Our laboratory customers dry heat-sensitive powders and filter cakes at low pressure and want a small oven for the bench.
We need a benchtop vacuum drying oven that they connect to their own pump.

1. Volume: 2,000 a year. Works cost: no more than €450 each.
2. Chamber: at least 22 litres, with one shelf for a 240 x 240 mm tray and vessels 170 mm high, 8 kg in all. The shelf pulls out for loading. The samples can be seen during drying.
3. Temperature: settable from 60 to 180 °C, with the sample steady within 2 K.
4. Vacuum: 200 Pa absolute within 5 minutes, with a pump of 2 litres a second on a KF25 flange (ISO 2861). With the pump shut off, the chamber stays below 5 kPa for 12 hours, and the user can still read its pressure.
5. Vapours: water and alcohol. The inside is wiped with alcohol. No explosive atmospheres.
6. Space: 680 mm wide, 560 mm deep and 510 mm high under a wall shelf, including everything that sticks out, but not hose and mains plug.
7. Mass: no more than 50 kg, for a two-person lift.
8. Door: opens at least 150 degrees and shuts with one hand, with no more than 60 N on the handle.
9. Touch: with the door shut, outside surfaces stay below 65 °C in a 25 °C room.
10. Mains: 220 V, 50 Hz, through an IEC 60320 C14 inlet. Six ovens must run on one 16 A circuit. Electrical safety to IEC 61010-1.
11. Controller: a 96 x 96 mm panel format (IEC 61554), as on our other ovens.
12. Making: we are a laboratory-equipment firm with machining, sheet-metal work, welding, finishing and electronics assembly. Outside suppliers give us castings, mouldings, extrusions, springs, glass, rubber and standard vacuum fittings.

## Design

**What the atmosphere does to a box**

The vacuum sets the loads. At 0.1 MPa, a door seal of about 333 x 308 mm carries 0.1 x 333 x 308 = 10.3 kN. No bench-oven hinge or latch should see that. The other loads are small. I design the shelf for 10 kg, which covers the 8 kg asked. The door will weigh about 8 kg, and someone will rest a hand on its handle when it is open, so I add 60 N there.

The chamber is 300 wide, 275 high and 300 deep, with 25 mm corners: 24.6 litres. A plain flat wall of that size, held at its edges, sees roughly 0.31 x 0.1 x 300² / t². At 105 MPa that needs over 5 mm, so 6 mm in practice. Such a shell weighs nearly 20 kg. Instead I take 2.66 mm stainless 304 and weld on 4.76 mm ribs, 25 high: two hoops and two uprights on the back. The widest strip between hoops is 107 mm, and its stress is 0.101 x 107² / (2 x 2.66²) = 82 MPa. Shell and ribs come to about 11.5 kg, which helps both the lift and the price.

A drawn chamber would have no seams, but its press tools are hard to pay for at this volume and cost aim. I fold two U-shaped halves, which meet in the middle of roof and floor, and TIG-weld them inside. Each half hoop bridges a seam.

**Where the controls go**

The insulated chamber reaches 420 mm above the bench. A 96 mm controller above it already makes 516 mm, over the 510 allowed, and I don't want to give up chamber height for it. A power stage behind the chamber would sit among the fittings on the hot side. So the controls stand on the left, in a bay 141 mm wide, behind a sheet partition that keeps them off the hot side. The cabinet is 590 wide and 432 high on 25 mm feet.

The cabinet is its own frame: a hood spot-welded to a base pan, with rails behind the front rim. These are laser-cut, folded and powder-coated DC01, mostly 0.91 and 1.21 mm. This needs no large tools, which serves the cost aim.

**A door that the air shuts**

A stiff door, pressed on its gasket by the latch, is the obvious choice. The gasket's bead is 1,150 mm long. Even 1 N per millimetre makes 1,150 N, half of it at the latch. On a 16 degree cam that touches at about 18 mm radius, with friction of 0.2, that takes 5.3 N m, or over 80 N at the middle of the grip, 64 mm from the spindle. That misses 60 N.

So the sealing glass floats. It hangs in two channels on four rods and moves 2 mm in and 3.3 mm out. Four springs of 1.3 mm wire give 3.1 N/mm; compressed by 8.9 mm they press with 28 N each, 111 N together. That folds a thin silicone lip against the glass, and the pump takes hold. The air then presses the glass on the 8 mm bead with about 1.1 MPa. The load goes from glass to gasket to flange and misses the door altogether.

The latch takes only 56 N. Even on the cam's steep 38 degree lead-in this makes 1.2 N m, about 18 N at the grip. The cam runs behind a mushroom-headed keeper, which screws in or out to set the door.

The glass is 344 x 330 x 12 mm, toughened. Supported on the bead, 314 x 289 mm, it sees about 0.33 x 0.101 x 289² / 12² = 19 MPa. Its surface gets hot, so two more panes, each 4 mm thick, close the 222 x 196 mm window in front of it, with a 6 mm gap behind each. The one in the middle has a heat-reflecting coating. Silicone strips above and below keep these two apart, and the open sides let their gap breathe. Silicone adhesive holds both in the door, as in kitchen ovens. Should it let go, neither fits through the window, and the sealing glass stops them behind. But they would drop some 95 mm inside the door and bare the hot sealing glass, so the bond needs an ageing test at full heat.

The hinge pins stand 33 mm in front of the cabinet's face, so the door swings 218 degrees, until it meets the front edge of the cabinet's side. With pins 10 mm further back, the edge of so deep a door would strike the cabinet before 150 degrees. With the hand on the handle, the lower pin carries 140 N. Each pin takes (80 x 208 + 60 x 410) / 400, about 100 N, sideways. The upper one is weakest at its clip's 6 mm groove, 8 mm from the bush's middle: 100 x 8 / 21 = 38 MPa, or some 115 MPa with a notch factor of 3, where 303 yields at 190 MPa. So pins of nominally 8 mm in brass bushes are ample.

**Heat without air**

In a vacuum there is little convection, so samples are warmed by the shelf and by radiation. A heated shelf would warm them directly, but it needs a plug inside the vapour and a sealed lead-through. I heat four walls from outside instead. Eight mica cards wound with nickel-chromium ribbon lie in two belts, each on a 1.9 mm aluminium spreader, because thin stainless carries heat sideways badly.

Six ovens on 16 A leave 2.67 A each. Eight cards of 12.2 ohms in series draw 220 / 97.6 = 2.25 A and give 496 W. With 20 mm of needled glass fibre round the chamber I expect the oven to lose about 250 W at 200 °C, so half the power is left for heating up.

The chamber stands on four thin legs with 3 mm mica washers under them. A probe over the shelf sets the wall temperature, and a second sensor on the rear roof spreader holds it. Beside that sensor sits a manual-reset cut-out that opens at 265 °C.

**Lines**

The pump line is 10 x 1 mm stainless tube. A 6 x 1 tube has half the bore, and at these pressures conducts about a sixteenth as much. A catalogue ball valve would lie across the panel and need elbows. I make one with both ports facing back, 48 mm apart, so that each pipe leaves straight. Its body is milled aluminium, and O-rings behind the PTFE seats keep them on the ball as they wear. The gauge and the vent valve sit on their own chamber port, so the gauge reads with the pump valve shut.

**Making and buying**

Most sheet parts are laser-cut and folded. Pins, stubs and the valve's ball, stem and seats are turned. Handle, knobs, keys and controller case are moulded, with even walls and draft. The gasket is moulded silicone. Glass, gauge, fittings, sensors, switch, inlet, triac and display are bought.

**Order of assembly**

The cabinet is welded and coated, and the power stage goes on its partition. The chamber is welded, leak-tested, fitted with heaters and wrapped. It slides in from behind on two skids, finds two guide pins and is screwed from below. Its wires are pulled through grommets near the open back. Then come front plate, keeper, gasket and shelf, the vent, the control panel built on the bench, and the pipes. The door is hung and the keeper set last, before the covers close.

**Check against the brief**

- Works cost: not costed, so €450 isn't shown; bought parts and our own hours have to be added up before release. Folded sheet, the ribbed thin chamber and the absence of large press tools serve it.
- Chamber: met, 24.6 litres. There are 272 mm between the shelf runners' upper legs and 198 mm under the probe. The window shows the tray.
- Shelf load: met with the shelf in; with 10 kg spread over it, the 1.9 mm shelf sees about 20 MPa without counting its flanges, and at 200 °C its alloy yields at some 75 MPa. Pulled out to its stops, the load's centre is 38 mm in front of the runners, and the rear lip holds the shelf down with 100 x 38 / 104 = 37 N. In line with the runners' front ends it bends with 64 x 90 / 177 = 33 MPa on average, and more close to them, so it needs a load test drawn and hot. Dry, it may take 50 N to pull.
- Shelf pulled out for loading: missed, as hot vessels can fall on the user. The stops catch only a shelf that hangs forward: a load kept within about 100 mm of its rear edge leaves it level, and it can slide out. Before release the stops must hang low enough to meet a level shelf's lip too, and be screwed on, so that the shelf still comes out for cleaning. A shelf held in this way also needs a guide at its sides, where it has 1.3 mm of play each. How close that guide can be, in a welded chamber that grows with the heat, has to be worked out. The model has neither these stops nor the guide.
- 60 to 180 °C: power is sufficient on paper; to be tested.
- 2 K at the sample: to be tested.
- 200 Pa in 5 minutes: I estimate about three; to be tested. So are the 12 hours below 5 kPa. The gauge can be read meanwhile, in 2 kPa steps, but against the outside air, which shifts by some kPa with the weather. To show 5 kPa it must become an absolute gauge.
- Vapours: materials chosen for them (304, glass, silicone, PTFE, FKM, aluminium); to be tested.
- Space: met with the door shut, 611 x 518 x 457 mm over vent knob, handle and pump port.
- Mass: 39 kg by my estimate, about 44 kg when I add up the pieces. Either is under 50; to be weighed.
- Door: met, 218 degrees. Handle force about 18 N by calculation; to be tested.
- Outside surfaces: missed on paper, at the window and on the door skin round it. I expect the hood to stay under 55 °C. With a single pane before the sealing glass, heat would meet three barriers of about equal size from 180 °C inside to the 25 °C room: radiation to the sealing glass, one 6 mm gap, and the room's air. That would put the outer pane at about 25 + 155 / 3 = 77 °C, over the 65 allowed. The coated pane adds a second gap. As a fourth equal barrier alone this gives 25 + 155 / 4 = 64 °C, with nothing to spare. But radiation carries about two thirds of the heat across a plain gap, and the coating stops most of it, so that its gap counts about double: 25 + 155 / 5 = 56 °C. But while a sample warms up, the walls may reach 1.25 x 180 = 225 °C, and that makes 25 + 200 / 5 = 65 °C. The other gap needs a coating too, for 25 + 200 / 6 = 58 °C; the model has only one. The coated pane reaches only 12 mm past the window. Beyond it the door skin faces the sealing glass across a single gap, so there the sum gives 77 °C again, and 92 °C with the walls at 225 °C, less what the steel carries off to the door's cooler edges. The skin needs glass fibre behind it, which isn't drawn yet. Then hood, pane and door skin must be measured.
- Mains: met, 2.3 A each, 13.8 A for six, 15.2 A at 10% overvoltage, C14 inlet. IEC 61010-1: to be tested.
- Controller format: met, 96 x 96 in a 92 mm cut-out.

Some weak spots stay open. The walls may differ by some 25 K, because the heaters leave corners, back and door unheated. The probe is slow in a vacuum. With the heaters in series, one broken ribbon stops them all. With the door straight out, 60 N on its handle and 10 kg on the drawn shelf, about 80 x 0.27 + 60 x 0.47 + 100 x 0.05 = 55 N m tip the oven over its front feet, and the weight of the rest holds it with hardly more, about 350 x 0.16 = 56 N m. That takes the heavier of my two masses: at 39 kg the rest holds with only about 310 x 0.16 = 50 N m, and the oven tips. So the front feet must move some 20 mm forward, the right one beside the hinge plate, which gains (240 + 310) x 0.02 = 11 N m. A tipping test before release must confirm it. The ribs' corners, each weakened by a 10 mm hole though wires use only one in each hoop, need a proof test under vacuum with the walls at their hottest, when the steel is weakest.

design.py (build123d, millimetres) builds the pieces and their assembly, and ends with product, the parts list, where each made piece names the folder of its shop programs. Its other words: bodies: what moves as one, the first standing still; joins: how the copies of a body hold; joints: a tree, each at 0 in the pose drawn; after: joints that move first; holds_by: the pair that keeps a setting, or hand, or load; stops: copies that meet at the end of a range; followers: pushed along until they touch; springs: their two ends; order: each copy with the way it comes from, and how far; show: about six seconds of the product at work; comes_out: pulls right out; carries: the load of its use; yearly: how many are made in a year; spec: the ratings, loads, sizes and flows of such a product; drives: what moves each axis; tools: tool points with their payload; harnesses: wires and cables with their ends, holds and runs, cut to length; fills: oil, gas, sand, potting or vacuum in a vessel, not drawn. Part 1 of 5:

FILE: design.py
"""Benchtop vacuum drying oven, 25 litres, 220 V, 500 W, 200 C."""

import math
from collections import namedtuple

from build123d import *


RIGHT, LEFT, BACK, FRONT, UP, DOWN = (1, 0, 0), (-1, 0, 0), (0, 1, 0), (0, -1, 0), (0, 0, 1), (0, 0, -1)
SIDES = (-1, 1)

# Stock sheet by gauge number, and plate. Bends have an inside radius of one thickness.
GA22, GA20, GA18, GA16, GA14, GA12, GA11, PLATE, THICK_PLATE = 0.76, 0.91, 1.21, 1.52, 1.9, 2.66, 3.04, 4.76, 7.94
CLEAR = {2.9: 3.2, 3: 3.4, 3.5: 4, 4: 4.5, 5: 5.5, 6: 6.6}  # clearance holes by screw size
PILOT = {2.9: 2.3, 3.5: 2.7}  # for tapping screws
CLINCH_HOLE = {3: 4.2, 5: 6.4}
WASHER_T = {3: 0.5, 4: 0.8, 5: 1, 6: 1.6}  # ISO 7089
LOCK_WASHER = (4.1, 7.6, 0.9)  # DIN 127 B for M4: bore, outside, thickness
STUD_FLANGE, STUD_NECK, STUD_HOLE = 0.8, 1.4, 6  # a weld stud's flange, where its thread begins, and the hole that takes one of M4
OVER_FLANGE, OVER_STUD = {3: 5.3, 4: 6.5}, 5  # holes that go over several studs at once, each welded within 0.3

# Threads with their tap drills, and what all machined pieces have in common
Thread = namedtuple("Thread", "name d pitch drill")
M3, M4, M5, M6 = Thread("M3", 3, 0.5, 2.5), Thread("M4", 4, 0.7, 3.3), Thread("M5", 5, 0.8, 4.2), Thread("M6", 6, 1, 5)
M6_FINE, M10_FINE = Thread("M6 x 0.75", 6, 0.75, 5.2), Thread("M10 x 0.75", 10, 0.75, 9.2)
M16_FINE, M20_FINE = Thread("M16 x 1", 16, 1, 15), Thread("M20 x 1.5", 20, 1.5, 18.5)
G18, G14 = Thread("G1/8", 9.728, 0.907, 8.8), Thread("G1/4", 13.157, 1.337, 11.8)  # ISO 228
G18_LONG, G14_LONG, G14_SEAL = 8, 12, 1.5  # the fittings' studs to ISO 1179, and the DIN 7603 copper ring
G18_TAP, G14_TAP = 10.5, 15.5  # to the tap's tip: the full thread is as long as the stud
EDGE, DRILL_POINT, RUNNING, PRESS = 0.3, 140, 0.06, 0.04

# Mouldings: the usual wall, the ribs and boss walls behind it, and their roots
SHELL, WEB, ROOT_R, PLASTIC_PRESS = 2.5, 1.5, 0.5, 0.06

# Cabinet: x from the left wall, y from the front rim, z from the bench
WIDTH, HEIGHT, DEPTH, FOOT_H = 590, 432, 414, 25
TOP = FOOT_H + HEIGHT
FLOOR, CEILING = FOOT_H + GA18, TOP - GA20
HOOD_R, RIM, SEAM, JOINT_GAP = 5, 6, 1.5, 0.2
REAR_RIM, WELD_LAP = 12, 15
RAIL_FACE, RAIL_LEG = 22, 26
UPRIGHT_Z = (FLOOR + RAIL_FACE + 1, CEILING - RAIL_FACE - 1)
PARTITION_X, MULLION_W, POST_W = 141, 30, 45
RAIL_X = (PARTITION_X + 2, WIDTH - HOOD_R)
FACE_Z = (FOOT_H + RIM + SEAM, TOP - RIM - SEAM)
PANEL_X = (RIM + SEAM, 138.5)
PANEL_MID = sum(PANEL_X) / 2
PANEL_DEEP = 8
FRONT_PLATE_X = (142, WIDTH - RIM - SEAM)
FOOT_D, FOOT_WAIST, FOOT_RIM, FOOT_FLARE, FOOT_BORE, FOOT_SEAT = 24, 26, 30, (16, 20), 12, FOOT_H - 6
FEET = [(x, y) for x in (135, 555) for y in (40, DEPTH - 40)]  # about the centre of mass
RAIL_SCREW_X, RAIL_SCREW_Z = 300, (FOOT_H + 13, TOP - 13)
MULLION_SCREWS = [(157, z) for z in (FOOT_H + 35, TOP - 35)]
POST_SCREWS = [(552, z) for _, z in MULLION_SCREWS]
FRONT_SCREWS = [(RAIL_SCREW_X, z) for z in RAIL_SCREW_Z] + MULLION_SCREWS + POST_SCREWS
PANEL_STUD_X, PANEL_STUD_RISE = (PANEL_MID - 30, PANEL_MID + 30), 15
PANEL_STUDS = [(x, z) for z in (FLOOR + PANEL_STUD_RISE, CEILING - PANEL_STUD_RISE) for x in PANEL_STUD_X]
REAR_SPLIT, REAR_INSET, REAR_EDGE = 127, 1.5, 7
REAR_PANEL_X, REAR_COVER_X = (REAR_INSET, REAR_SPLIT - 0.5), (REAR_SPLIT + 0.5, WIDTH - REAR_INSET)
REAR_Z, REAR_R = (FOOT_H + REAR_INSET, TOP - REAR_INSET), HOOD_R - REAR_INSET
REAR_SCREW_Z = (FOOT_H + 35, FOOT_H + HEIGHT / 2, TOP - 35)
REAR_PANEL_SCREWS = [(x, z) for x in (REAR_EDGE, REAR_SPLIT - REAR_EDGE) for z in REAR_SCREW_Z]
REAR_MID = (REAR_SPLIT + WIDTH) / 2
REAR_COVER_SCREWS = [(x, z) for x in (REAR_SPLIT + REAR_EDGE, WIDTH - REAR_EDGE) for z in REAR_SCREW_Z]
REAR_COVER_SCREWS += [(REAR_MID, FOOT_H + REAR_EDGE), (REAR_MID, TOP - REAR_EDGE)]
SLOT_L, SLOT_W, BASE_SLOTS = 40, 4, (50, 10, 2, 6)  # air slots, their pitches and counts
LOUVRE_L, LOUVRE_W, LOUVRE_H, LOUVRE_PITCH, LOUVRE_EDGE = 80, 12, 5, (100, 18), 42
PANEL_LOUVRES, COVER_LOUVRES = (1, 6), (4, 2)  # columns and rows of a bank
PANEL_BANK = (sum(REAR_PANEL_X) / 2, TOP - LOUVRE_EDGE - (PANEL_LOUVRES[1] - 1) * LOUVRE_PITCH[1] / 2)
COVER_BANKS = [(REAR_MID, FOOT_H + HEIGHT / 2 + s * (HEIGHT / 2 - LOUVRE_EDGE - LOUVRE_PITCH[1] / 2)) for s in SIDES]
SWAGE_L, SWAGE_W, SWAGE_R, SWAGE_H = 250, 8, 3, 2  # the flat top of the rear cover's ribs
SWAGES = [(REAR_MID + (k - (COVER_LOUVRES[0] - 1) / 2) * LOUVRE_PITCH[0], FOOT_H + HEIGHT / 2) for k in range(COVER_LOUVRES[0])]
COVER_Y, COVER_Z, COVER_R, COVER_GAP, COVER_TOP_GAP = (22, 358), (66, 348), 2, 0.8, 2
HOOK_SIZE, HOOK_RISE, LEDGE_LAP, LEDGE_SIDE, LEDGE_TOP = (280, 24), 7, 12, 7, 17
COVER_MID, COVER_W, COVER_H = sum(COVER_Y) / 2, COVER_Y[1] - COVER_Y[0], COVER_Z[1] - COVER_Z[0]
COVER_SCREWS = [(COVER_MID + s * 117, 339) for s in SIDES]
PULL_AT, PULL_L, PULL_W, PULL_GAP, PULL_SCREW = (80, 197), 44, 12, 0.4, 15
PULL_PLATE, PULL_DROP, PULL_DEEP, PULL_WALL, PULL_BOSS = (PULL_L + 8, 32), 6, 10, 2, 7

# Chamber: x and z from its axis, y as in the cabinet
AXIS_X, AXIS_Z = 360, 235
ROOM_W, ROOM_H, ROOM_D, ROOM_R = 300, 275, 300, 25
WALL = GA12
SKIN_X, SKIN_Z = ROOM_W / 2 + WALL, ROOM_H / 2 + WALL
FLANGE_W, GASKET_LIP, GASKET_WALL, BEAD_W = 14, 2, 2.5, 8
GASKET_HOOK, GASKET_PINCH = 11, 0.3  # how far its rear lip reaches behind the flange
FEELER_ROOT, FEELER_LEAN, FEELER_FOLD = (11.5, 13), 45, 1  # the gasket's thin lip, from the chamber's opening
MOUTH_Y = -GASKET_LIP - PLATE
ROOM_END = MOUTH_Y + ROOM_D
SKIN_END = ROOM_END + WALL
RIB_H, RIB_Y, BACK_RIB_X, RIB_SNIPE = 25, (94, 206), 52, 12
LEAD_RISE = 11  # the heaters' wires pass the ribs at a corner, so far off the wall
LEAD_X, LEAD_Z = (side / 2 - ROOM_R + (ROOM_R + WALL + LEAD_RISE) * math.sin(math.radians(45)) for side in (ROOM_W, ROOM_H))
LEG_D, LEG_X, LEG_Y, LEG_WASHER, LEG_TAP, LEG_SINK = 14, 116, (79, 279), 3, 12, 11.4
LEGS = [(s * LEG_X, y) for s in SIDES for y in LEG_Y]
FELT, FELT_Y, PACKING_T, PACKING_SLIT, FELT_SQUEEZE = 20, 3, 12, 1, 1  # the insulation
LEG_WAY, STUB_WAY, CABLE_WAY, KEEPER_NOTCH = 15, 21, 13, (12, 44)  # its holes and notches
JACKET_X, JACKET_Z, JACKET_END = SKIN_X + RIB_H, SKIN_Z + RIB_H, SKIN_END + RIB_H
BAND_W, BAND_T, BAND_BITE, BAND_SEAL, BAND_Y = 12, 0.5, 0.3, (20, 2), (*RIB_Y, JACKET_END + FELT / 2)
SKID_TOP, SKID_W, SKID_Y = 44, 25, (38, 400)
GUIDE_Y, GUIDE_D, GUIDE_L, FORK_W, FORK_MOUTH = 56, 4, 8, 5, 18  # the pins that the skids' forks run on to
GUIDE_HOLE, GUIDE_KNURL = 4.5, 4.75
BEARER_TOP, BEARER_W, BEARER_X = SKID_TOP - PLATE, 40, (PARTITION_X + GA18, WIDTH - GA20 - GA18)
BEARER_Y, BEARER_HOLE, SKID_ACCESS = (66, 220, 374), 7, 11
BEARER_NOTCHES, BEARER_NOTCH_H = (WELD_LAP + 1, 4), 3  # over the partition's flange and the base's bend
SKID_X, SKID_SCREW_Y = [AXIS_X + s * LEG_X for s in SIDES], BEARER_Y[::2]
SKID_SCREWS = [(x, y) for x in SKID_X for y in SKID_SCREW_Y]
LEG_L = AXIS_Z - SKIN_Z - SKID_TOP - LEG_WASHER
STUB_D, STUB_SPIGOT, STUB_BORE, STUB_L = 20, 14, 10, 48
STUB_END = SKIN_END + STUB_L
SHELF_TOP, SHELF_W, SHELF_D, SHELF_APRON, SHELF_LIP = -86, 295, 285, 20, 10
RUNNER_H, RUNNER_LEGS, RUNNER_Y = 16, (9, 14), (14, 282)  # the lower and the upper leg
RUNNER_Z = SHELF_TOP - GA14 - GA18 + RUNNER_H / 2
SHELF_OUT, SHELF_STOP = 175, (11, 20)  # the shelf's travel to its stops, and their size
STOP_AT = (ROOM_W / 2 - RUNNER_LEGS[1] + SHELF_STOP[0] / 2, ROOM_END - GA14 - SHELF_OUT - SHELF_STOP[1] / 2, RUNNER_Z + RUNNER_H / 2 - GA18)

# Heaters: one on each of four walls, in a rear and a front belt; x along the belt, z from the wall
HEATER_Y, SPREADER_T = (252, 52), GA14
MICA, CARD_T, CARD_L, CARD_W, CARD_TONGUE, CREEPAGE = 0.5, 1, 252, 62, 30, 6
RIBBON_W, RIBBON_T, TURNS, TURN_PITCH, RIBBON_LAP = 2, 0.15, 26, 6.5, 3  # NiCr, 12.2 ohm
NOTCH_W, NOTCH_DEEP = 3.2, 1.5
BRACE_L, BRACE_W, BRACE_RIM = 210, CARD_W + 2 * CREEPAGE, 10
COVERED_L = BRACE_L + 2 * CREEPAGE
TAG_W, TAG_FOOT, TAG_H, TAG_WELD, TAG_R = 12, (-6, 7), 8, 6, 1  # the foot's ends from its rivet
RIVET_X, RIVET_D, RIVET_HOLE, RIVET_GRIP = COVERED_L / 2 + 1 - TAG_FOOT[0], 3, 3.1, CARD_T + GA20
HEATER_STUDS = [(sx * 98, sy * 24) for sx in SIDES for sy in SIDES]
CARD_Z = SPREADER_T + MICA + CARD_T + RIBBON_T
OUTER_MICA_Z = CARD_Z + CARD_T + RIBBON_T
BRACE_Z = OUTER_MICA_Z + MICA
EAR_W, EAR_Y, EAR_H, EAR_Z = 80, 43, 24, 14  # the rear roof spreader's ear, and the height of what it carries
CUTOUT_X, CUTOUT_PITCH, CUTOUT_BRACKET, CUTOUT_TABS, CUTOUT_BODY, CUTOUT_H = -18, 24, 0.8, 12, 13, 22
WALL_SENSOR_X, WALL_SENSOR_STUD, WALL_SENSOR_L = 26, 5, 10
CUTOUT_SCREWS = [CUTOUT_X + s * CUTOUT_PITCH / 2 for s in SIDES]
EAR_NUTS = [(x, EAR_Y - SPREADER_T, EAR_Z) for x in (*CUTOUT_SCREWS, WALL_SENSOR_X)]

# Door: x and z from the chamber's axis, y as in the cabinet
DOOR_W, DOOR_H, DOOR_FRONT, DOOR_BACK = 438, 414, -46, -4
DOOR_IN = DOOR_FRONT + GA18
WINDOW_W, WINDOW_H, WINDOW_R = 222, 196, 20
LINER_RIM, LINER_GAP = 8, 8
PIVOT_X, PIVOT_Y, PIVOT_D = 208, -33, 8
PIVOT_COLLAR, PIVOT_HEAD, PIVOT_HEAD_H = 12, 11, 5
LOWER_PIVOT_L, UPPER_PIVOT_L, PIVOT_TAP = 16, 19, 8.5
CLIP_D, CLIP_T, CLIP_GROOVE = 6, 0.7, (-GA11 - 0.05, -GA11 - 0.8)  # DIN 6799
DOOR_SWING, DOOR_WIDE = 218.1, 110  # to its stop; for loading
HINGE_X, HINGE_Y = (-42, 8), (-10, 55)  # the plates, from the pivot
HINGE_SCREWS, HINGE_BLOCK_W = [(-30, 47), (-4, 47)], 19
HINGE_HOLES = [(AXIS_X + PIVOT_X + x, PIVOT_Y + y) for x, y in HINGE_SCREWS]
HINGE_NOTCH = (AXIS_X + PIVOT_X + HINGE_X[0] - 1, AXIS_X + PIVOT_X + HINGE_X[1] + 1)
UPPER_HINGE_TOP = CEILING - GA18 - THICK_PLATE
BOSS_D, BOSS_L, BUSH_D, BUSH_RIM, BUSH_FLANGE = 16, 12, 10, 13, 1
BUSH_SUNK = (0, GA18, 0)  # the upper bush's flange lies within the sheet, which leaves the door its end play
JOURNAL_D = PIVOT_D - 0.12  # a bush closes by 0.04 as it is pressed in
PANE_W, PANE_H, PANE_T, PANE_SEAL, PANE_SQUEEZE = 246, 220, 4, 1, 0.15
PANE_Y = DOOR_IN + PANE_SEAL - PANE_SQUEEZE
PANE_GAP, PANE_STRIP = 6, 8  # between the outer and the coated pane, and the height of the strips that keep it
COATED_PANE_Y = PANE_Y + PANE_T + PANE_GAP
GLASS_W, GLASS_H, GLASS_T, GLASS_Y = 344, 330, 12, -12
PAD_T, PAD_LAP, PAD_SQUEEZE = 1.5, 7, 0.2
CHANNEL_Y = (GLASS_Y - GLASS_T - PAD_T + PAD_SQUEEZE, GLASS_Y + PAD_T - PAD_SQUEEZE)
ROD_X, ROD_Z, ROD_FLATS, ROD_FOOT, ROD_GUIDE, ROD_D, ROD_HOLE = 184, 155, 13, 13, 10, 7, 8.4
ROD_RECESS, ROD_TAPS = 1.5, (11.5, 8)
RODS = [(sx * ROD_X, sz * ROD_Z) for sz in (1, -1) for sx in SIDES]
STOP_WASHER = 1
ROD_END = DOOR_BACK - GA20 - STOP_WASHER
FLOAT_IN, FLOAT_OUT = 2, ROD_END - CHANNEL_Y[1] - GA16
SPRING_WIRE, SPRING_D, SPRING_COILS, SPRING_FREE = 1.3, 13, 5, 30  # 3.1 N/mm, 28 N as fitted
SPRING_Y = DOOR_IN + ROD_FOOT
SPRING_FITTED = CHANNEL_Y[1] - SPRING_Y
LATCH_X, LATCH_Z, LATCH_TURN = -202, 24, 90
HANDLE_W, HANDLE_L, HANDLE_OUT, HANDLE_GRIP, HANDLE_HEAD, HANDLE_R, HANDLE_EDGE = 25, 128, 27, 11, 28, 3, 2.5
BADGE_SIZE, BADGE_DEEP, BADGE_RISE = (16, 16.5), 0.5, 15.5
HANDLE_CELLS, HUB_BORE, HUB_L = 3, 10.3, 14
HANDLE_Y = DOOR_FRONT - BUSH_FLANGE - 0.5
SPINDLE_HEAD, SPINDLE_IN, SPINDLE_THREAD, PIN_D, HANDLE_PIN_Z = 10, 24, 11, 3, 17
SPINDLE_PIN_Z = HANDLE_Y - HANDLE_PIN_Z - DOOR_FRONT + BUSH_FLANGE
KEEPER_DROP, KEEPER_NECK, KEEPER_HEAD, KEEPER_THREAD = 24, 7, 17, (-10, 7)
KEEPER_GAP, KEEPER_BLOCK, KEEPER_WAY = 1.2, (20, 40), (22, 30)  # from neck to cam; its tapped pad; its window in the liner
KEEPER_AT = (AXIS_X + LATCH_X, AXIS_Z + LATCH_Z - KEEPER_DROP)
WAVE_GAP, CAM_FLATS, CAM_W, CAM_LEAD = 0.7, 6.5, 19, 15  # the tongue is set ahead by its lead
CAM_RAMPS = [(3.4, 38), (2.1, 16)]  # the lead-in and the drawing ramp: depth at the nose, and angle
CAM_HOLLOW, HOLLOW_DEEP, KEEPER_BEVEL = KEEPER_HEAD + 0.5, 0.4, (0.9, 0.5)  # the latch's detent
CAM_Y = DOOR_IN + BOSS_L + WAVE_GAP
LUG_L, LUG_W, LATCH_STOP_X, LATCH_STOP_D, LATCH_STOP_L, HANDLE_PIN_L = 27, 10, 24, 6, 12, 24
LATCH_STOPS = [(LATCH_STOP_X, -(LUG_W + LATCH_STOP_D) / 2)[::s] for s in (1, -1)]  # shut and open, from the spindle
LATCH_PLATE, LATCH_PLATE_X = (43, 100), 8
SPINDLE_SEAT = CAM_Y - DOOR_FRONT + BUSH_FLANGE
SPINDLE_NECK, SPINDLE_FLATS = SPINDLE_SEAT + PLATE - 0.3, CAM_FLATS - 0.2
LABEL_T = 0.1
NOTICE_AT, NOTICE_SIZE, WARNING_AT, WARNING_SIZE = (168, 137.5), (94, 131), (9, 107.5), (70, 18)

# Control panel: places as (x, z)
GAUGE_AT, GAUGE_BEZEL, GAUGE_DIAL, GAUGE_CASE, GAUGE_SWEEP = (PANEL_MID, 349), 74, 59, 61, 270
GAUGE_TICKS, GAUGE_SCALE, GAUGE_ZERO = [(51, 2, 0.35), (11, 4, 0.6)], 24.5, -45  # count, length and width; the radius that they reach
GAUGE_H, DIAL_Z, DIAL_SCREWS, DIAL_SCREW_D, DIAL_SCREW_H, POINTER_TAIL = 7, (-1, 1), [(s * 5, -19.5) for s in SIDES], 3.2, 0.6, 14
GAUGE_DEEP, GAUGE_NECK, GAUGE_STUD_X, GAUGE_SEAL_Z, GAUGE_LENS_Z = 24, 12, 21, 2.3, (4, 6)
CONTROLLER_AT, BEZEL, BEZEL_H, BEZEL_CUT, FOIL, FOIL_T = (PANEL_MID, 249), 96, 3.5, 92, 88, 0.25  # IEC 61554
FACE_TOP, BEZEL_EDGE = BEZEL_H - 0.45, 1
FACE_T, CASE_WALL, CASE_DEEP, CASE_GAP, CASE_ROOT = 2.85, 1.8, 22, 0.4, 0.9
FACE_BACK = FACE_TOP - FACE_T
CLAMP_DRAW = 0.6  # the stirrups stand off their instruments, so that tightening springs them
GAUGE_CLAMP, CASE_CLAMP = GAUGE_DEEP + CLAMP_DRAW, CASE_DEEP + CLAMP_DRAW
SCREEN_Y, SCREEN_W, SCREEN_H = 11, 63, 43
LENS_SIZE, LENS_T = (SCREEN_W + 6, SCREEN_H + 6), 1  # the display's window
KEY_W, KEY_H, KEY_TOP, KEY_TRAVEL = 12, 8.5, BEZEL_H + 0.5, 0.25
KEY_BRIM, KEY_WALL, KEY_STEM, KEY_BASE = 1, 1.3, 2.6, FACE_BACK - 0.4
KEYS = [(x, -31) for x in (-30, 0, 15, 30)]
BOARD_W, BOARD_T, BOARD_TOP = 85, 1.6, -6.3
TACT_W, TACT_H, TACT_BODY, TACT_DOME, TACT_BUTTON, TACT_LEGS = 6, 5, 3.5, 2.5, 3.5, 4.5
DISPLAY_SIZE, DISPLAY_HOLE = (SCREEN_W + 5, SCREEN_H + 5), 0.8
DISPLAY_PINS = [(s * (DISPLAY_SIZE[0] / 2 + 0.1), s * 2.54 * n) for s in SIDES for n in range(-7, 8)]
PLUG_WINDOW, PLUG_Y = (66, 22), -20
BOARD_SCREWS, BOARD_BOSS = [(s * 38.5, y) for y in (38.5, -20) for s in SIDES], 6
CASE_SCREWS, CASE_BOSS, CASE_CORE, CASE_PILOT = [(0, s * 41) for s in SIDES], 6.2, 3.6, 10
VALVE_AT, KNOB_D, KNOB_SKIRT, KNOB_H, KNOB_BAR, KNOB_EDGE, KNOB_GAP, VALVE_TURN = (83, 137), 54, 8, 22, (12, 50), 2.5, 1, 90
KNOB_WALL, KNOB_WEB, KNOB_ROOT = 3, 1.2, 0.75
KNOB_FIELD, FIELD_DEEP, DIMPLE, DIMPLE_Y, DIMPLE_DEEP = (5.6, 43), 0.3, (2.4, 4.6), 18, 0.8
LAMP_AT, LAMP_D, LAMP_L = (44, 72.5), 10, 30
ROCKER_AT, ROCKER_RIM, ROCKER_CUT, ROCKER_TILT = (94, 72.5), (31, 25, 2.2), (28.5, 22), 8
ROCKER_TABS, ROCKER_TAB_Z, ROCKER_BACK = {"L": (0, -5.5), "N": (0, 5.5), "L1": (10, -5.5), "N1": (10, 5.5)}, -26, -17

# Ball valve: x and z from the ball's centre, y from it toward the back
VALVE_W, VALVE_D, VALVE_H, VALVE_NOSE, VALVE_R, END_BLOCK_H, SPIGOT_H = 40, 42, 24, 28, 2, 23, 2
BALL_D, BALL_W, BALL_BORE, CAVITY_D, SEAT_RIM = 19, 15, 10, 20, 5.5
PORT_Z, PORT_BORE, TIE_TAP, NOSE_TAP = 24, 9, 10, 8
BLOCK_PORT = PORT_Z - VALVE_H / 2
BLOCK_WAY = SPIGOT_H + BLOCK_PORT + BALL_BORE / 2
TIES = [(sx * 14, sy * 13) for sx in SIDES for sy in SIDES]
VALVE_Y, VALVE_SCREW_X = GA18 + VALVE_NOSE, 15.5
STEM_D, STEM_COLLAR, COLLAR_H, STEM_END, STEM_FLATS, STEM_RING_Z, TONGUE, TONGUE_Z = 8, 12, 5, 9, 5.5, 16, 3, 7
STOP_PIN_L, STOP_PIN_IN, STEM_GROOVE, STEM_GROOVE_W = 14, 5, 5.6, 2
STOP_REACH, STOP_R, POCKET_DEEP, SLOT_FLOOR = 12, 2.5, COLLAR_H + 0.1, TONGUE_Z - 0.3
STOP_PIN_Z, STEM_LEAD_IN, KNOB_SEAT = VALVE_NOSE - POCKET_DEEP + COLLAR_H / 2, 9, (VALVE_Y + 6, VALVE_Y + 19)
BODY_RING, BODY_CORD, RING_GROOVE, RING_GROOVE_W = 22, 2, 1.5, 2.7
SEAT_RING, SEAT_NECK, SEAT_GROOVE, SEAT_FLOAT = CAVITY_D - 2 * BODY_CORD, 15, 1.6, 0.2
SPIGOT_Z = VALVE_H / 2 - SPIGOT_H

# Vent valve: its place as (y, z); lengths outward from the left wall
VENT_AT, VENT_D, VENT_H, VENT_KNOB_D, VENT_KNOB_Z = (30, 388), 19.5, 11, 21.5, (12, 21)
FLUTES, FLUTE_D, FLUTE_DEEP = 10, 5.5, 0.9
SPOUT_D, SPOUT_Z, SPOUT_TIP, SPOUT_SLANT, SPOUT_LAND = 7, 6.5, 28, 25, 0.8
SPOUT_SEAT, SPOUT_BORE = 5.5, 3
SPOUT_L = SPOUT_TIP - SPOUT_SEAT
VENT_SHANK, VENT_NECK, VENT_SEAT, VENT_ORIFICE, VENT_PLATE = 14, 15.8, 3.5, 2.5, (50, 50)
NEEDLE_D, NEEDLE_TAP, KNURL_D, KNURL_L, NECK_RECESS = 3.5, 8.5, 8, 2.8, (12, 1)
NECK_FLOOR = VENT_NECK - NECK_RECESS[1]
NEEDLE_HEAD = NECK_FLOOR + 0.8  # clear of the body, also when the cone has bedded in
NEEDLE_THREAD = (7.5, NEEDLE_HEAD - 2 * M6_FINE.pitch)
GLAND_RING, GLAND_CORD, GLAND_ROOT, GLAND_D, GLAND_BORE, GLAND_Z = 14, 1.5, 13.9, 16.2, 16.55, (13.1, 15.1)
VENT_HOLE = M16_FINE.d + 0.3
VENT_TURN, VENT_OFF = 720, 3600  # wide open; off its thread, for cleaning

# Lines
PUMP_PIPE, GAS_PIPE, PIPE_WALL, PIPE_BEND = 10, 6, 1, 2  # bend radius in diameters
PIPE_SEAT, FITTING_L, PIPE_Y = 12, 26, 406
PUMP_STUB = (-122, VALVE_AT[1] + PORT_Z - AXIS_Z)
GAS_STUB = (-122, GAUGE_AT[1] - AXIS_Z)
PROBE_STUB, PROBE_D, PROBE_L, PROBE_TAIL = (0, GAS_STUB[1]), 4, 200, 20  # its tip stands over the middle of the shelf
STUBS = [PUMP_STUB, GAS_STUB, PROBE_STUB]
VALVE_BACK, STUB_BACK = VALVE_Y + VALVE_D / 2 + G14_SEAL, STUB_END + G14_SEAL  # the fittings' shoulders
GAUGE_STUD = (GAUGE_DEEP + GAUGE_NECK, GAUGE_DEEP + GAUGE_NECK + G14_LONG)
ADAPTER_Y, ADAPTER_HEX, ADAPTER_L = GAUGE_STUD[0] + G14_SEAL, 17, 35
TEE_Y = ADAPTER_Y + ADAPTER_L + PIPE_SEAT
ELBOW_RUN, ELBOW_NECK, ELBOW_CORD, ELBOW_CUP, ELBOW_WASHER, ELBOW_NUT = 16, 8, 2, (13, 1.5), 2.5, 4
PORT_AT, PORT_SHANK, PORT_L, PORT_SOCKET, PORT_WASHER = (VALVE_AT[0], VALVE_AT[1] - PORT_Z), 14, 28, 6, 2
PORT_COLLAR, PORT_COLLAR_H, PORT_NECK, PORT_MOUTH, PORT_MOUTH_L, WELD_NECK, WELD_NECK_L = 32, 3, 26, 20, 20, 13, 4
KF_D, KF_RIM, KF_RECESS, KF_RECESS_L, KF_BACK = 40, 3, 26.2, 2.5, 15  # ISO 2861 KF25
PORT_Y, PORT_HOLE, PORT_SOCKET_D = DEPTH + GA18, M20_FINE.d + 0.5, PUMP_PIPE + 0.1
PUMP_PIPE_L = PORT_Y - PORT_SHANK + PORT_SOCKET - VALVE_BACK - PIPE_SEAT
SUCTION_PATH = [(VALVE_AT[0], VALVE_BACK + PIPE_SEAT, 0), (VALVE_AT[0], PIPE_Y, 0),
                (AXIS_X + PUMP_STUB[0], PIPE_Y, 0), (AXIS_X + PUMP_STUB[0], STUB_BACK + PIPE_SEAT, 0)]
GAS_PATH = [(GAUGE_AT[0], TEE_Y + PIPE_SEAT, 0), (GAUGE_AT[0], PIPE_Y, 0),
            (AXIS_X + GAS_STUB[0], PIPE_Y, 0), (AXIS_X + GAS_STUB[0], STUB_BACK + PIPE_SEAT, 0)]
VENT_PIPE_Z = 436
VENT_PATH = [(VENT_SHANK + ELBOW_RUN, VENT_AT[0], VENT_AT[1] + PIPE_SEAT), (VENT_SHANK + ELBOW_RUN, VENT_AT[0], VENT_PIPE_Z),
             (GAUGE_AT[0], TEE_Y, VENT_PIPE_Z), (GAUGE_AT[0], TEE_Y, GAUGE_AT[1] + PIPE_SEAT)]

# Electrics on the partition: places as (y, z)
POWER_AT, POWER_SIZE, POWER_HOLE, STANDOFF_L = (260, 205), (100, 70), 3.2, 10
POWER_HOLES = [(sx * (POWER_SIZE[0] / 2 - 5), sy * (POWER_SIZE[1] / 2 - 5)) for sx in SIDES for sy in SIDES]
POWER_POSTS = [(POWER_AT[0] + a, POWER_AT[1] + b) for a, b in POWER_HOLES]
POWER_X = PARTITION_X + GA18 - STANDOFF_L
SINK_W, SINK_L, SINK_H, SINK_BASE, SINK_SCREWS, FIN_T, FIN_PITCH, FINS_A_SIDE = 64, 70, 24, 5, (-8, 27), 2, 9, 3
SINK_AT = (285, POWER_AT[1] + (POWER_SIZE[1] + SINK_L) / 2 + 1)
TRIAC_Z, TRIAC_TAB, TRIAC_LEGS = -22, 1.3, [(-2.54, -21.5), (0, -17), (2.54, -21.5)]  # staggered for creepage
TRIAC_HOLE, TRIAC_PADS = 1.2, [(POWER_AT[0] - SINK_AT[0] + x, SINK_AT[1] + TRIAC_Z - POWER_AT[1] + y) for x, y in TRIAC_LEGS]
TERMINAL_AT, TERMINAL_SIZE, TERMINAL_WEB, TERMINAL_PITCH, TERMINAL_WIRE_Z = (336, 280), (26, 20), 5, 16, 7
TERMINAL_H, TERMINAL_SCREW_Y = 16, 5
PARTITION_EARTHS = {"inlet": (335, 90), "to panel": (70, 190), "to rear": (335, 137), "to side": (170, 100)}
HOT_SIDE_EARTHS = {"to cover": (380, 110), "to chamber": (385, 305)}
SIDE_TAB, REAR_TAB, EARTH_TAB = (200, 90), (258, 110), (7, 11)  # the covers' tabs; a tab's foot and height
PANEL_BOND, REAR_BOND, CHAMBER_BOND = (124, 185), (50, 137), (-140, 70)  # the bonding wires' far ends, as (x, z)
TAB_W, TAB_T = 6.3, 0.8  # IEC 61210 tabs of inlet, switch and cut-out
GROMMET_HOLE, GROMMET_BORE, RING_T = 10, 6.5, 0.8
GROMMET_Y, GROMMET_Z = 385, {"heaters": 372, "probe": 400, "wall sensor": 424}  # behind the insulation, in reach from the back
GROMMETS = [(GROMMET_Y, z) for z in GROMMET_Z.values()]
TIE_BAR, TIE_SLOT = 4, (6, 2.5)  # a cable tie goes round the bar between two slots
LEVEL_TIES = {"inlet": (330, 65), "middle": (215, 65), "front": (125, 65),
              "probe": (290, 412), "span": (210, 412), "roof": (130, 412), "signal": (175, 229), "link": (105, 229)}
UPRIGHT_TIES = {"riser": (280, 115), "heat": (TERMINAL_AT[0], 335), "drop": (75, 360), "low": (75, 290)}
INLET_AT, INLET_CUT, INLET_CUT_R = (40, 75), (27.5, 32), 1  # IEC 60320 C14, as (x, z)
INLET_FACE, INLET_BACK, INLET_FUSE_Y = 3, -24, -10.2
INLET_PINS, INLET_TAB_Z = {"L": (-7, 3), "N": (7, 3), "PE": (0, 7)}, -32


# Features that the pieces share

def at(point, way=UP, x_dir=None):
    """The place whose z axis points along way."""
    return Plane(point, x_dir or (BACK if way[0] else RIGHT), way).location


def facing(y):
    """The sketch plane (x, z) at that depth; it looks toward the front."""
    return Plane.XZ.offset(-y)


def span(size, middle=0):
    return middle - size / 2, middle + size / 2


def block(x, y, z, mode=Mode.ADD):
    with Locations((sum(x) / 2, sum(y) / 2, sum(z) / 2)):
        Box(abs(x[1] - x[0]), abs(y[1] - y[0]), abs(z[1] - z[0]), mode=mode)


def disc(d, z0, z1, mode=Mode.ADD):
    with Locations((0, 0, (z0 + z1) / 2)):
        Cylinder(d / 2, abs(z1 - z0), mode=mode)


def drill(points, way, d, depth):
    with Locations(*[at(point, way) for point in points]):
        Cylinder(d / 2, depth, align=(Align.CENTER, Align.CENTER, Align.MIN), mode=Mode.SUBTRACT)


def cone(points, way, d, angle=90, depth=0):
    """A countersink, or at some depth a drill's point."""
    with Locations(*[at(Vector(point) + Vector(way) * depth, way) for point in points]):
        Cone(d / 2, 0, point_length(d, angle), align=(Align.CENTER, Align.CENTER, Align.MIN), mode=Mode.SUBTRACT)


def point_length(d, angle=DRILL_POINT):
    return d / 2 / math.tan(math.radians(angle / 2))


def blind(points, way, d, depth):
    drill(points, way, d, depth)
    cone(points, way, d, DRILL_POINT, depth)


def tap_drill_depth(size, depth):
    return depth + math.ceil(4 * size.pitch) / 2


def tap(points, way, size, depth):
    """Blind tapped holes, countersunk, with two pitches of drilled hole under the thread."""
    blind(points, way, size.drill, tap_drill_depth(size, depth))
    drill(points, way, size.d, depth)
    cone(points, way, size.d + 2 * EDGE)


def threaded_end(size, shoulder, tip):
    """Corners of a male thread for turn(): its relief at the shoulder, its chamfer at the tip."""
    way, root = math.copysign(1, tip - shoulder), size.d - 1.4 * size.pitch
    relief = shoulder + way * 2 * size.pitch
    return (root, shoulder), (root, relief), (size.d, relief), (size.d, tip - way * (size.d - root) / 2), (root, tip)


def hexagon(flats, z0, z1, mode=Mode.ADD):
    with BuildSketch(Plane.XY.offset(z0)) as section:
        RegularPolygon(flats / 2, 6, major_radius=False)
    extrude(section.sketch, z1 - z0, mode=mode)


def turn(*profile, mode=Mode.ADD):
    """Revolves corners given as (diameter, z) about z."""
    with BuildSketch(Plane.XZ) as section:
        Polygon(*[(d / 2, z) for d, z in profile], align=None)
    revolve(section.sketch, Axis.Z, mode=mode)


def sleeve(bore, d, long):
    with BuildPart() as ring:
        disc(d, 0, long)
        disc(bore, 0, long, Mode.SUBTRACT)
        chamfer(ring.edges().filter_by(GeomType.CIRCLE), EDGE)
    return ring.part


def pad(size, r, z0, z1, middle=(0, 0), draft=0, mode=Mode.ADD):
    """A round-cornered rectangle, extruded from z0 to z1; with draft it narrows on the way."""
    with BuildSketch(Plane((*middle, z0), RIGHT, UP if z1 > z0 else DOWN)) as section:
        RectangleRounded(*size, r)
    extrude(section.sketch, abs(z1 - z0), taper=draft, mode=mode)


def peg(points, d, z0, z1, draft=1, mode=Mode.ADD):
    """Moulded bosses or cored holes: d across at z0, narrowing toward z1."""
    long = abs(z1 - z0)
    with Locations(*[at((x, y, z0), UP if z1 > z0 else DOWN) for x, y in points]):
        Cone(d / 2, d / 2 - long * math.tan(math.radians(draft)), long, align=(Align.CENTER, Align.CENTER, Align.MIN), mode=mode)


def round_roots(z, r=ROOT_R):
    """Rounds the corners that the last feature has left on a moulding's floor at z."""
    fillet(edges(Select.LAST).filter_by(lambda edge: all(abs((edge @ u).Z - z) < 0.01 for u in (0, 0.5, 1))), r)


def core(size, r, z0, z1, middle=(0, 0), draft=1):
    """A moulding's hollow, open at z0; size and r hold at its floor, z1."""
    grow = abs(z1 - z0) * math.tan(math.radians(draft))
    pad([side + 2 * grow for side in size], r + grow, z0, z1, middle, draft, Mode.SUBTRACT)
    round_roots(z1)


def fold(start, end, inward, rise, height, t, ears=0):
    """A square flange on the outer corner line from start to end. The sheet lies inward of it and ends two thicknesses
    short of the line; ears lengthen the flange past its bend at both ends, to close a corner."""
    run = Vector(end) - Vector(start)
    plane = Plane(start, inward, Vector(inward).cross(Vector(rise)))
    with BuildSketch(plane) as bend:
        with Locations((2 * t, 2 * t)):
            Circle(2 * t)
            Circle(t, mode=Mode.SUBTRACT)
        Rectangle(2 * t, 2 * t, align=Align.MIN, mode=Mode.INTERSECT)
    extrude(bend.sketch, run.length, dir=run.normalized())
    with BuildSketch(Plane(plane.origin - run.normalized() * ears, plane.x_dir, plane.z_dir)) as leg:
        with Locations((0, 2 * t)):
            Rectangle(t, height - 2 * t, align=Align.MIN)
    extrude(leg.sketch, run.length + 2 * ears, dir=run.normalized())


def tray(x, z, y, rise, deep, t):
    """An upright pan with four flanges and closed corners; its outer face lies at y."""
    flat_x, flat_z = (x[0] + 2 * t, x[1] - 2 * t), (z[0] + 2 * t, z[1] - 2 * t)
    block(flat_x, (y, y + rise[1] * t), flat_z)
    for edge, inward in zip(x, (RIGHT, LEFT)):
        fold((edge, y, flat_z[0]), (edge, y, flat_z[1]), inward, rise, deep, t, ears=2 * t - JOINT_GAP)
    for edge, inward in zip(z, (UP, DOWN)):
        fold((flat_x[0], y, edge), (flat_x[1], y, edge), inward, rise, deep, t, ears=t - JOINT_GAP)


def mouth(offset, y0, y1, inner=None, mode=Mode.ADD):
    """The chamber's opening grown by offset, from y0 to y1; a ring if an inner offset is given."""
    with BuildSketch(facing(y0)) as section:
        RectangleRounded(ROOM_W + 2 * offset, ROOM_H + 2 * offset, ROOM_R + offset)
        if inner is not None:
            RectangleRounded(ROOM_W + 2 * inner, ROOM_H + 2 * inner, ROOM_R + inner, mode=Mode.SUBTRACT)
    extrude(section.sketch, y1 - y0, dir=BACK, mode=mode)


def sheet(x, z, y, t, r=1, mode=Mode.ADD):
    """An upright round-cornered sheet or window from y toward the back."""
    with BuildSketch(facing(y)) as outline:
        with Locations((sum(x) / 2, sum(z) / 2)):
            RectangleRounded(x[1] - x[0], z[1] - z[0], r)
    extrude(outline.sketch, t, dir=BACK, mode=mode)


def louvres(banks, counts, t):
    """Hoods pressed out of the back of an upright sheet. They open downward: no drip gets in, and no tool straight at the wiring."""
    for y, mode in ((t, Mode.ADD), (0, Mode.SUBTRACT)):
        with Locations(*[(x + hood.position.X, y, z + hood.position.Y) for x, z in banks for hood in GridLocations(*LOUVRE_PITCH, *counts)]):
            Wedge(LOUVRE_L, LOUVRE_H, LOUVRE_W, LOUVRE_H, 0, LOUVRE_L - LOUVRE_H, 0, align=(Align.CENTER, Align.MIN, Align.CENTER), mode=mode)


# Cabinet

def make_hood():
    """Top and both sides in one sheet, with the front rim and the rear flanges."""
    bend = 2 * GA20
    with BuildPart() as hood:
        with BuildSketch(facing(bend)) as arch:
            with Locations((0, FOOT_H)):
                Rectangle(WIDTH, HEIGHT, align=Align.MIN)
            fillet(arch.vertices().group_by(Axis.Y)[-1], HOOD_R)
            with Locations((GA20, 0)):
                RectangleRounded(WIDTH - 2 * GA20, CEILING, HOOD_R - GA20, align=Align.MIN, mode=Mode.SUBTRACT)
        extrude(amount=DEPTH - 2 * bend, dir=BACK)
        for y, inward, wide in ((0, BACK, RIM), (DEPTH, FRONT, REAR_RIM)):
            fold((HOOD_R, y, TOP), (WIDTH - HOOD_R, y, TOP), inward, DOWN, wide, GA20)
            for x, rise in ((0, RIGHT), (WIDTH, LEFT)):
                fold((x, y, FOOT_H), (x, y, TOP - wide - JOINT_GAP), inward, rise, wide, GA20)
            with BuildSketch(facing(y)):  # the top flange's ears fill the round corners
                with Locations((0, FOOT_H)):
                    RectangleRounded(WIDTH, HEIGHT, HOOD_R, align=Align.MIN)
                with Locations((0, TOP - wide)):
                    Rectangle(WIDTH, wide - bend, align=Align.MIN, mode=Mode.INTERSECT)
            extrude(amount=GA20, dir=inward)
        with BuildSketch(Plane.YZ):
            with Locations((COVER_Y[0], COVER_Z[0])):
                RectangleRounded(COVER_W, COVER_H, COVER_R, align=Align.MIN)
        extrude(amount=GA20, mode=Mode.SUBTRACT)
        drill([(0, *VENT_AT)], RIGHT, VENT_HOLE, GA20)
        screws = [(x, DEPTH, z) for x in (REAR_EDGE, WIDTH - REAR_EDGE) for z in REAR_SCREW_Z]
        drill([*screws, (REAR_MID, DEPTH, TOP - REAR_EDGE)], FRONT, PILOT[3.5], GA20)
    return hood.part


def make_base():
    bend = 2 * GA18
    with BuildPart() as base:
        block((GA20 + bend, WIDTH - GA20 - bend), (bend, DEPTH - bend), (FOOT_H, FLOOR))
        for y, inward, wide in ((0, BACK, RIM), (DEPTH, FRONT, REAR_RIM)):
            fold((wide + JOINT_GAP, y, FOOT_H), (WIDTH - wide - JOINT_GAP, y, FOOT_H), inward, UP, wide, GA18)
        for x, inward in ((GA20, RIGHT), (WIDTH - GA20, LEFT)):
            fold((x, bend, FOOT_H), (x, DEPTH - bend, FOOT_H), inward, UP, WELD_LAP, GA18)
        drill([(x, y, FOOT_H) for x, y in FEET], UP, CLINCH_HOLE[5], GA18)
        drill([(x, y, FOOT_H) for x, y in HINGE_HOLES], UP, CLEAR[5], GA18)
        drill([(x, y, FOOT_H) for x, y in SKID_SCREWS], UP, SKID_ACCESS, GA18)  # the skids' screws pass through, and no finger
        drill([(REAR_MID, DEPTH, FOOT_H + REAR_EDGE)], FRONT, PILOT[3.5], GA18)
        with BuildSketch(Plane.XY.offset(FOOT_H)):  # air enters the control bay under the heat sink
            with Locations((PANEL_MID, SINK_AT[0])), GridLocations(*BASE_SLOTS):
                SlotOverall(SLOT_L, SLOT_W)
        extrude(amount=GA18, mode=Mode.SUBTRACT)
    return base.part


def make_partition():
    """Walls the controls off from the hot side."""
    bend, far = 2 * GA18, PARTITION_X + GA18
    notches = [span(d + 6, AXIS_Z + z) for d, (_, z) in ((PUMP_PIPE, PUMP_STUB), (GAS_PIPE, GAS_STUB))]
    ends = [FOOT_H + REAR_RIM + 1, *notches[0], *notches[1], TOP - REAR_RIM - 1]
    with BuildPart() as partition:
        block((PARTITION_X, far), (GA18 + bend, DEPTH - bend), (FLOOR + bend, CEILING - bend))
        for notch in notches:
            block((PARTITION_X, far), (PIPE_Y - 9, DEPTH), notch, Mode.SUBTRACT)
        fold((PARTITION_X, GA18, UPRIGHT_Z[0]), (PARTITION_X, GA18, UPRIGHT_Z[1]), BACK, RIGHT, MULLION_W, GA18)
        for z, inward in ((FLOOR, UP), (CEILING, DOWN)):
            fold((PARTITION_X, RAIL_LEG + 3, z), (PARTITION_X, DEPTH - 4, z), inward, RIGHT, WELD_LAP, GA18)
        for z0, z1 in zip(ends[::2], ends[1::2]):
            fold((far, DEPTH, z0), (far, DEPTH, z1), FRONT, LEFT, MULLION_W, GA18)
        drill([(x, GA18, z) for x, z in MULLION_SCREWS], BACK, PILOT[3.5], GA18)
        drill([(KEEPER_AT[0], GA18, KEEPER_AT[1])], BACK, CLEAR[6], GA18)
        drill([(REAR_SPLIT + s * REAR_EDGE, DEPTH, z) for s in SIDES for z in REAR_SCREW_Z], FRONT, PILOT[3.5], GA18)
        drill([(PARTITION_X, *p) for p in GROMMETS], RIGHT, GROMMET_HOLE, GA18)
        drill([(PARTITION_X, *p) for p in POWER_POSTS], RIGHT, CLINCH_HOLE[3], GA18)
        screws = [(PARTITION_X, SINK_AT[0], SINK_AT[1] + z) for z in SINK_SCREWS]
        drill([*screws, (PARTITION_X, *TERMINAL_AT)], RIGHT, PILOT[2.9], GA18)
        with BuildSketch(Plane.YZ.offset(PARTITION_X)):
            with Locations(*LEVEL_TIES.values(), *[Location(p, 90) for p in UPRIGHT_TIES.values()]), GridLocations(0, TIE_BAR + TIE_SLOT[1], 1, 2):
                SlotOverall(*TIE_SLOT)
        extrude(amount=GA18, mode=Mode.SUBTRACT)
    return partition.part


def angle(x, y, z, rise):
    """A rail along x: one leg lies on the floor or ceiling at z, the other faces the front at y."""
    block(x, (y + 2 * GA18, y + RAIL_LEG), (z, z + rise[2] * GA18))
    fold((x[0], y, z), (x[1], y, z), BACK, rise, RAIL_FACE, GA18)


def make_panel_rail():
    """One behind the bottom and one behind the top of the control panel, for its studs"""
    with BuildPart() as rail:
        angle(span(PANEL_X[1] - PANEL_X[0]), PANEL_DEEP, 0, UP)
        drill([(x - PANEL_MID, PANEL_DEEP, PANEL_STUD_RISE) for x in PANEL_STUD_X], BACK, 5, GA18)
    return rail.part


def make_panel_spacer():
    """Takes the pull of a panel nut"""
    return sleeve(STUD_HOLE, 9, PANEL_DEEP - GA18)


def make_lower_rail():
    with BuildPart() as rail:
        angle(RAIL_X, GA18, FLOOR, UP)
        drill([(RAIL_SCREW_X, GA18, RAIL_SCREW_Z[0])], BACK, PILOT[3.5], GA18)
        drill([(x, y, FLOOR) for x, y in HINGE_HOLES], UP, CLEAR[5], GA18)
    return rail.part


def make_upper_rail():
    with BuildPart() as rail:
        angle(RAIL_X, GA18, CEILING, DOWN)
        block(HINGE_NOTCH, (GA18, 2 * GA18), (CEILING - RAIL_FACE, UPPER_HINGE_TOP + 0.5), Mode.SUBTRACT)
        drill([(RAIL_SCREW_X, GA18, RAIL_SCREW_Z[1])], BACK, PILOT[3.5], GA18)
    return rail.part


def make_corner_post():
    wall = WIDTH - GA20
    with BuildPart() as post:
        block((wall - POST_W, wall - 2 * GA18), (GA18, 2 * GA18), UPRIGHT_Z)
        fold((wall, GA18, UPRIGHT_Z[0]), (wall, GA18, UPRIGHT_Z[1]), LEFT, BACK, WELD_LAP, GA18)
        drill([(x, GA18, z) for x, z in POST_SCREWS], BACK, PILOT[3.5], GA18)
    return post.part


def make_bearer():
    """An upturned channel across the base: it carries the chamber's skids to the partition and the right wall."""
    high = BEARER_TOP - FLOOR
    with BuildPart() as bearer:
        block(BEARER_X, span(BEARER_W - 4 * GA16), (-GA16, 0))
        for s in SIDES:
            fold((BEARER_X[0], s * BEARER_W / 2, 0), (BEARER_X[1], s * BEARER_W / 2, 0), (0, -s, 0), DOWN, high, GA16)
        for x, long in zip(BEARER_X, BEARER_NOTCHES):
            sheet(span(2 * long, x), span(2 * BEARER_NOTCH_H, -high), -BEARER_W / 2, BEARER_W, 1.5, Mode.SUBTRACT)
        drill([(x, 0, 0) for x in SKID_X], DOWN, BEARER_HOLE, GA16)
        drill([(x, GUIDE_Y - BEARER_Y[0], 0) for x in SKID_X], DOWN, GUIDE_HOLE, GA16)
    return bearer.part


def make_front_plate():
    with BuildPart() as plate:
        sheet([x - AXIS_X for x in FRONT_PLATE_X], [z - AXIS_Z for z in FACE_Z], 0, GA18)
        mouth(FLANGE_W + 0.6, 0, GA18, mode=Mode.SUBTRACT)
        block((HINGE_NOTCH[0] - AXIS_X, WIDTH - AXIS_X), (0, GA18), (UPPER_HINGE_TOP - GA11 - 0.5 - AXIS_Z, TOP - AXIS_Z), Mode.SUBTRACT)
        drill([(x - AXIS_X, 0, z - AXIS_Z) for x, z in FRONT_SCREWS], BACK, CLEAR[3.5], GA18)
        drill([(LATCH_X, 0, LATCH_Z - KEEPER_DROP)], BACK, CLEAR[6], GA18)
    return plate.part

def make_control_panel():
    with BuildPart() as panel:
        tray(PANEL_X, FACE_Z, 0, BACK, PANEL_DEEP, GA18)
        with BuildSketch(facing(0)):
            with Locations(GAUGE_AT):
                Circle(GAUGE_CASE / 2 + 0.5)
            with Locations(CONTROLLER_AT):
                Rectangle(BEZEL_CUT, BEZEL_CUT)
            with Locations(VALVE_AT):
                Circle(STEM_END / 2 + 0.75)
                with GridLocations(2 * VALVE_SCREW_X, 0, 2, 1):
                    Circle(CLEAR[4] / 2)
            with Locations(LAMP_AT):
                Circle(LAMP_D / 2 + 0.1)
            with Locations(ROCKER_AT):
                Rectangle(*ROCKER_CUT)
        extrude(amount=-GA18, mode=Mode.SUBTRACT)
    return panel.part


def make_rear_panel():
    """Closes the control bay and carries the pump port and the mains inlet"""
    with BuildPart() as panel:
        sheet(REAR_PANEL_X, REAR_Z, 0, GA18, REAR_R)
        with BuildSketch(facing(0)):
            with Locations(*REAR_PANEL_SCREWS):
                Circle(CLEAR[3.5] / 2)
            with Locations(PORT_AT):
                Circle(PORT_HOLE / 2)
            with Locations(INLET_AT):
                RectangleRounded(*INLET_CUT, INLET_CUT_R)
        extrude(amount=-GA18, mode=Mode.SUBTRACT)
        louvres([PANEL_BANK], PANEL_LOUVRES, GA18)
    return panel.part


def make_rear_cover():
    """Opens on the probe, the cut-out and the chamber's fittings"""
    with BuildPart() as cover:
        sheet(REAR_COVER_X, REAR_Z, 0, GA22, REAR_R)
        drill([(x, 0, z) for x, z in REAR_COVER_SCREWS], BACK, CLEAR[3.5], GA22)
        for y, mode in ((GA22, Mode.ADD), (0, Mode.SUBTRACT)):  # ribs keep the thin sheet from drumming
            with BuildSketch(facing(y)):
                with Locations(*SWAGES):
                    RectangleRounded(SWAGE_W + 2 * SWAGE_H, SWAGE_L + 2 * SWAGE_H, SWAGE_R + SWAGE_H)
            extrude(amount=-SWAGE_H, taper=45, mode=mode)
        louvres(COVER_BANKS, COVER_LOUVRES, GA22)
    return cover.part


def make_side_cover():
    with BuildPart() as cover:
        with BuildSketch(Plane.YZ):
            with Locations((COVER_Y[0] + COVER_GAP, COVER_Z[0] + COVER_GAP)):
                RectangleRounded(COVER_W - 2 * COVER_GAP, COVER_H - COVER_GAP - COVER_TOP_GAP, COVER_R, align=Align.MIN)
            with Locations(*COVER_SCREWS, (PULL_AT[0], PULL_AT[1] - PULL_SCREW)):
                Circle(CLEAR[3.5] / 2, mode=Mode.SUBTRACT)
            with Locations(PULL_AT):
                RectangleRounded(PULL_L + 2 * PULL_GAP, PULL_W + 2 * PULL_GAP, 2.5 + PULL_GAP, mode=Mode.SUBTRACT)
        extrude(amount=GA20)
    return cover.part


def make_cover_tongue():
    """Hooks the cover's lower edge behind the wall"""
    with BuildPart() as tongue:
        with BuildSketch(Plane.YZ):
            RectangleRounded(*HOOK_SIZE, 3)
        extrude(amount=GA20)
    return tongue.part


def make_cover_ledge():
    """Behind the top and sides of the opening: the cover lies on it, flush with the wall"""
    with BuildPart() as ledge:
        with BuildSketch(Plane.YZ) as outline:
            with Locations((COVER_MID, COVER_Z[0])):
                Rectangle(COVER_W + 2 * LEDGE_LAP, COVER_H + LEDGE_LAP, align=(Align.CENTER, Align.MIN))
                Rectangle(COVER_W - 2 * LEDGE_SIDE, COVER_H - LEDGE_TOP, align=(Align.CENTER, Align.MIN), mode=Mode.SUBTRACT)
            fillet(outline.vertices(), 3)
            with Locations(*COVER_SCREWS):
                Circle(PILOT[3.5] / 2, mode=Mode.SUBTRACT)
        extrude(amount=GA20)
    return ledge.part


def make_vent_plate():
    """Doubles the thin wall behind the vent valve, against a knock on its knob"""
    with BuildPart() as plate:
        pad(VENT_PLATE, 5, 0, GA14)
        disc(VENT_HOLE + 0.7, 0, GA14, Mode.SUBTRACT)
    return plate.part
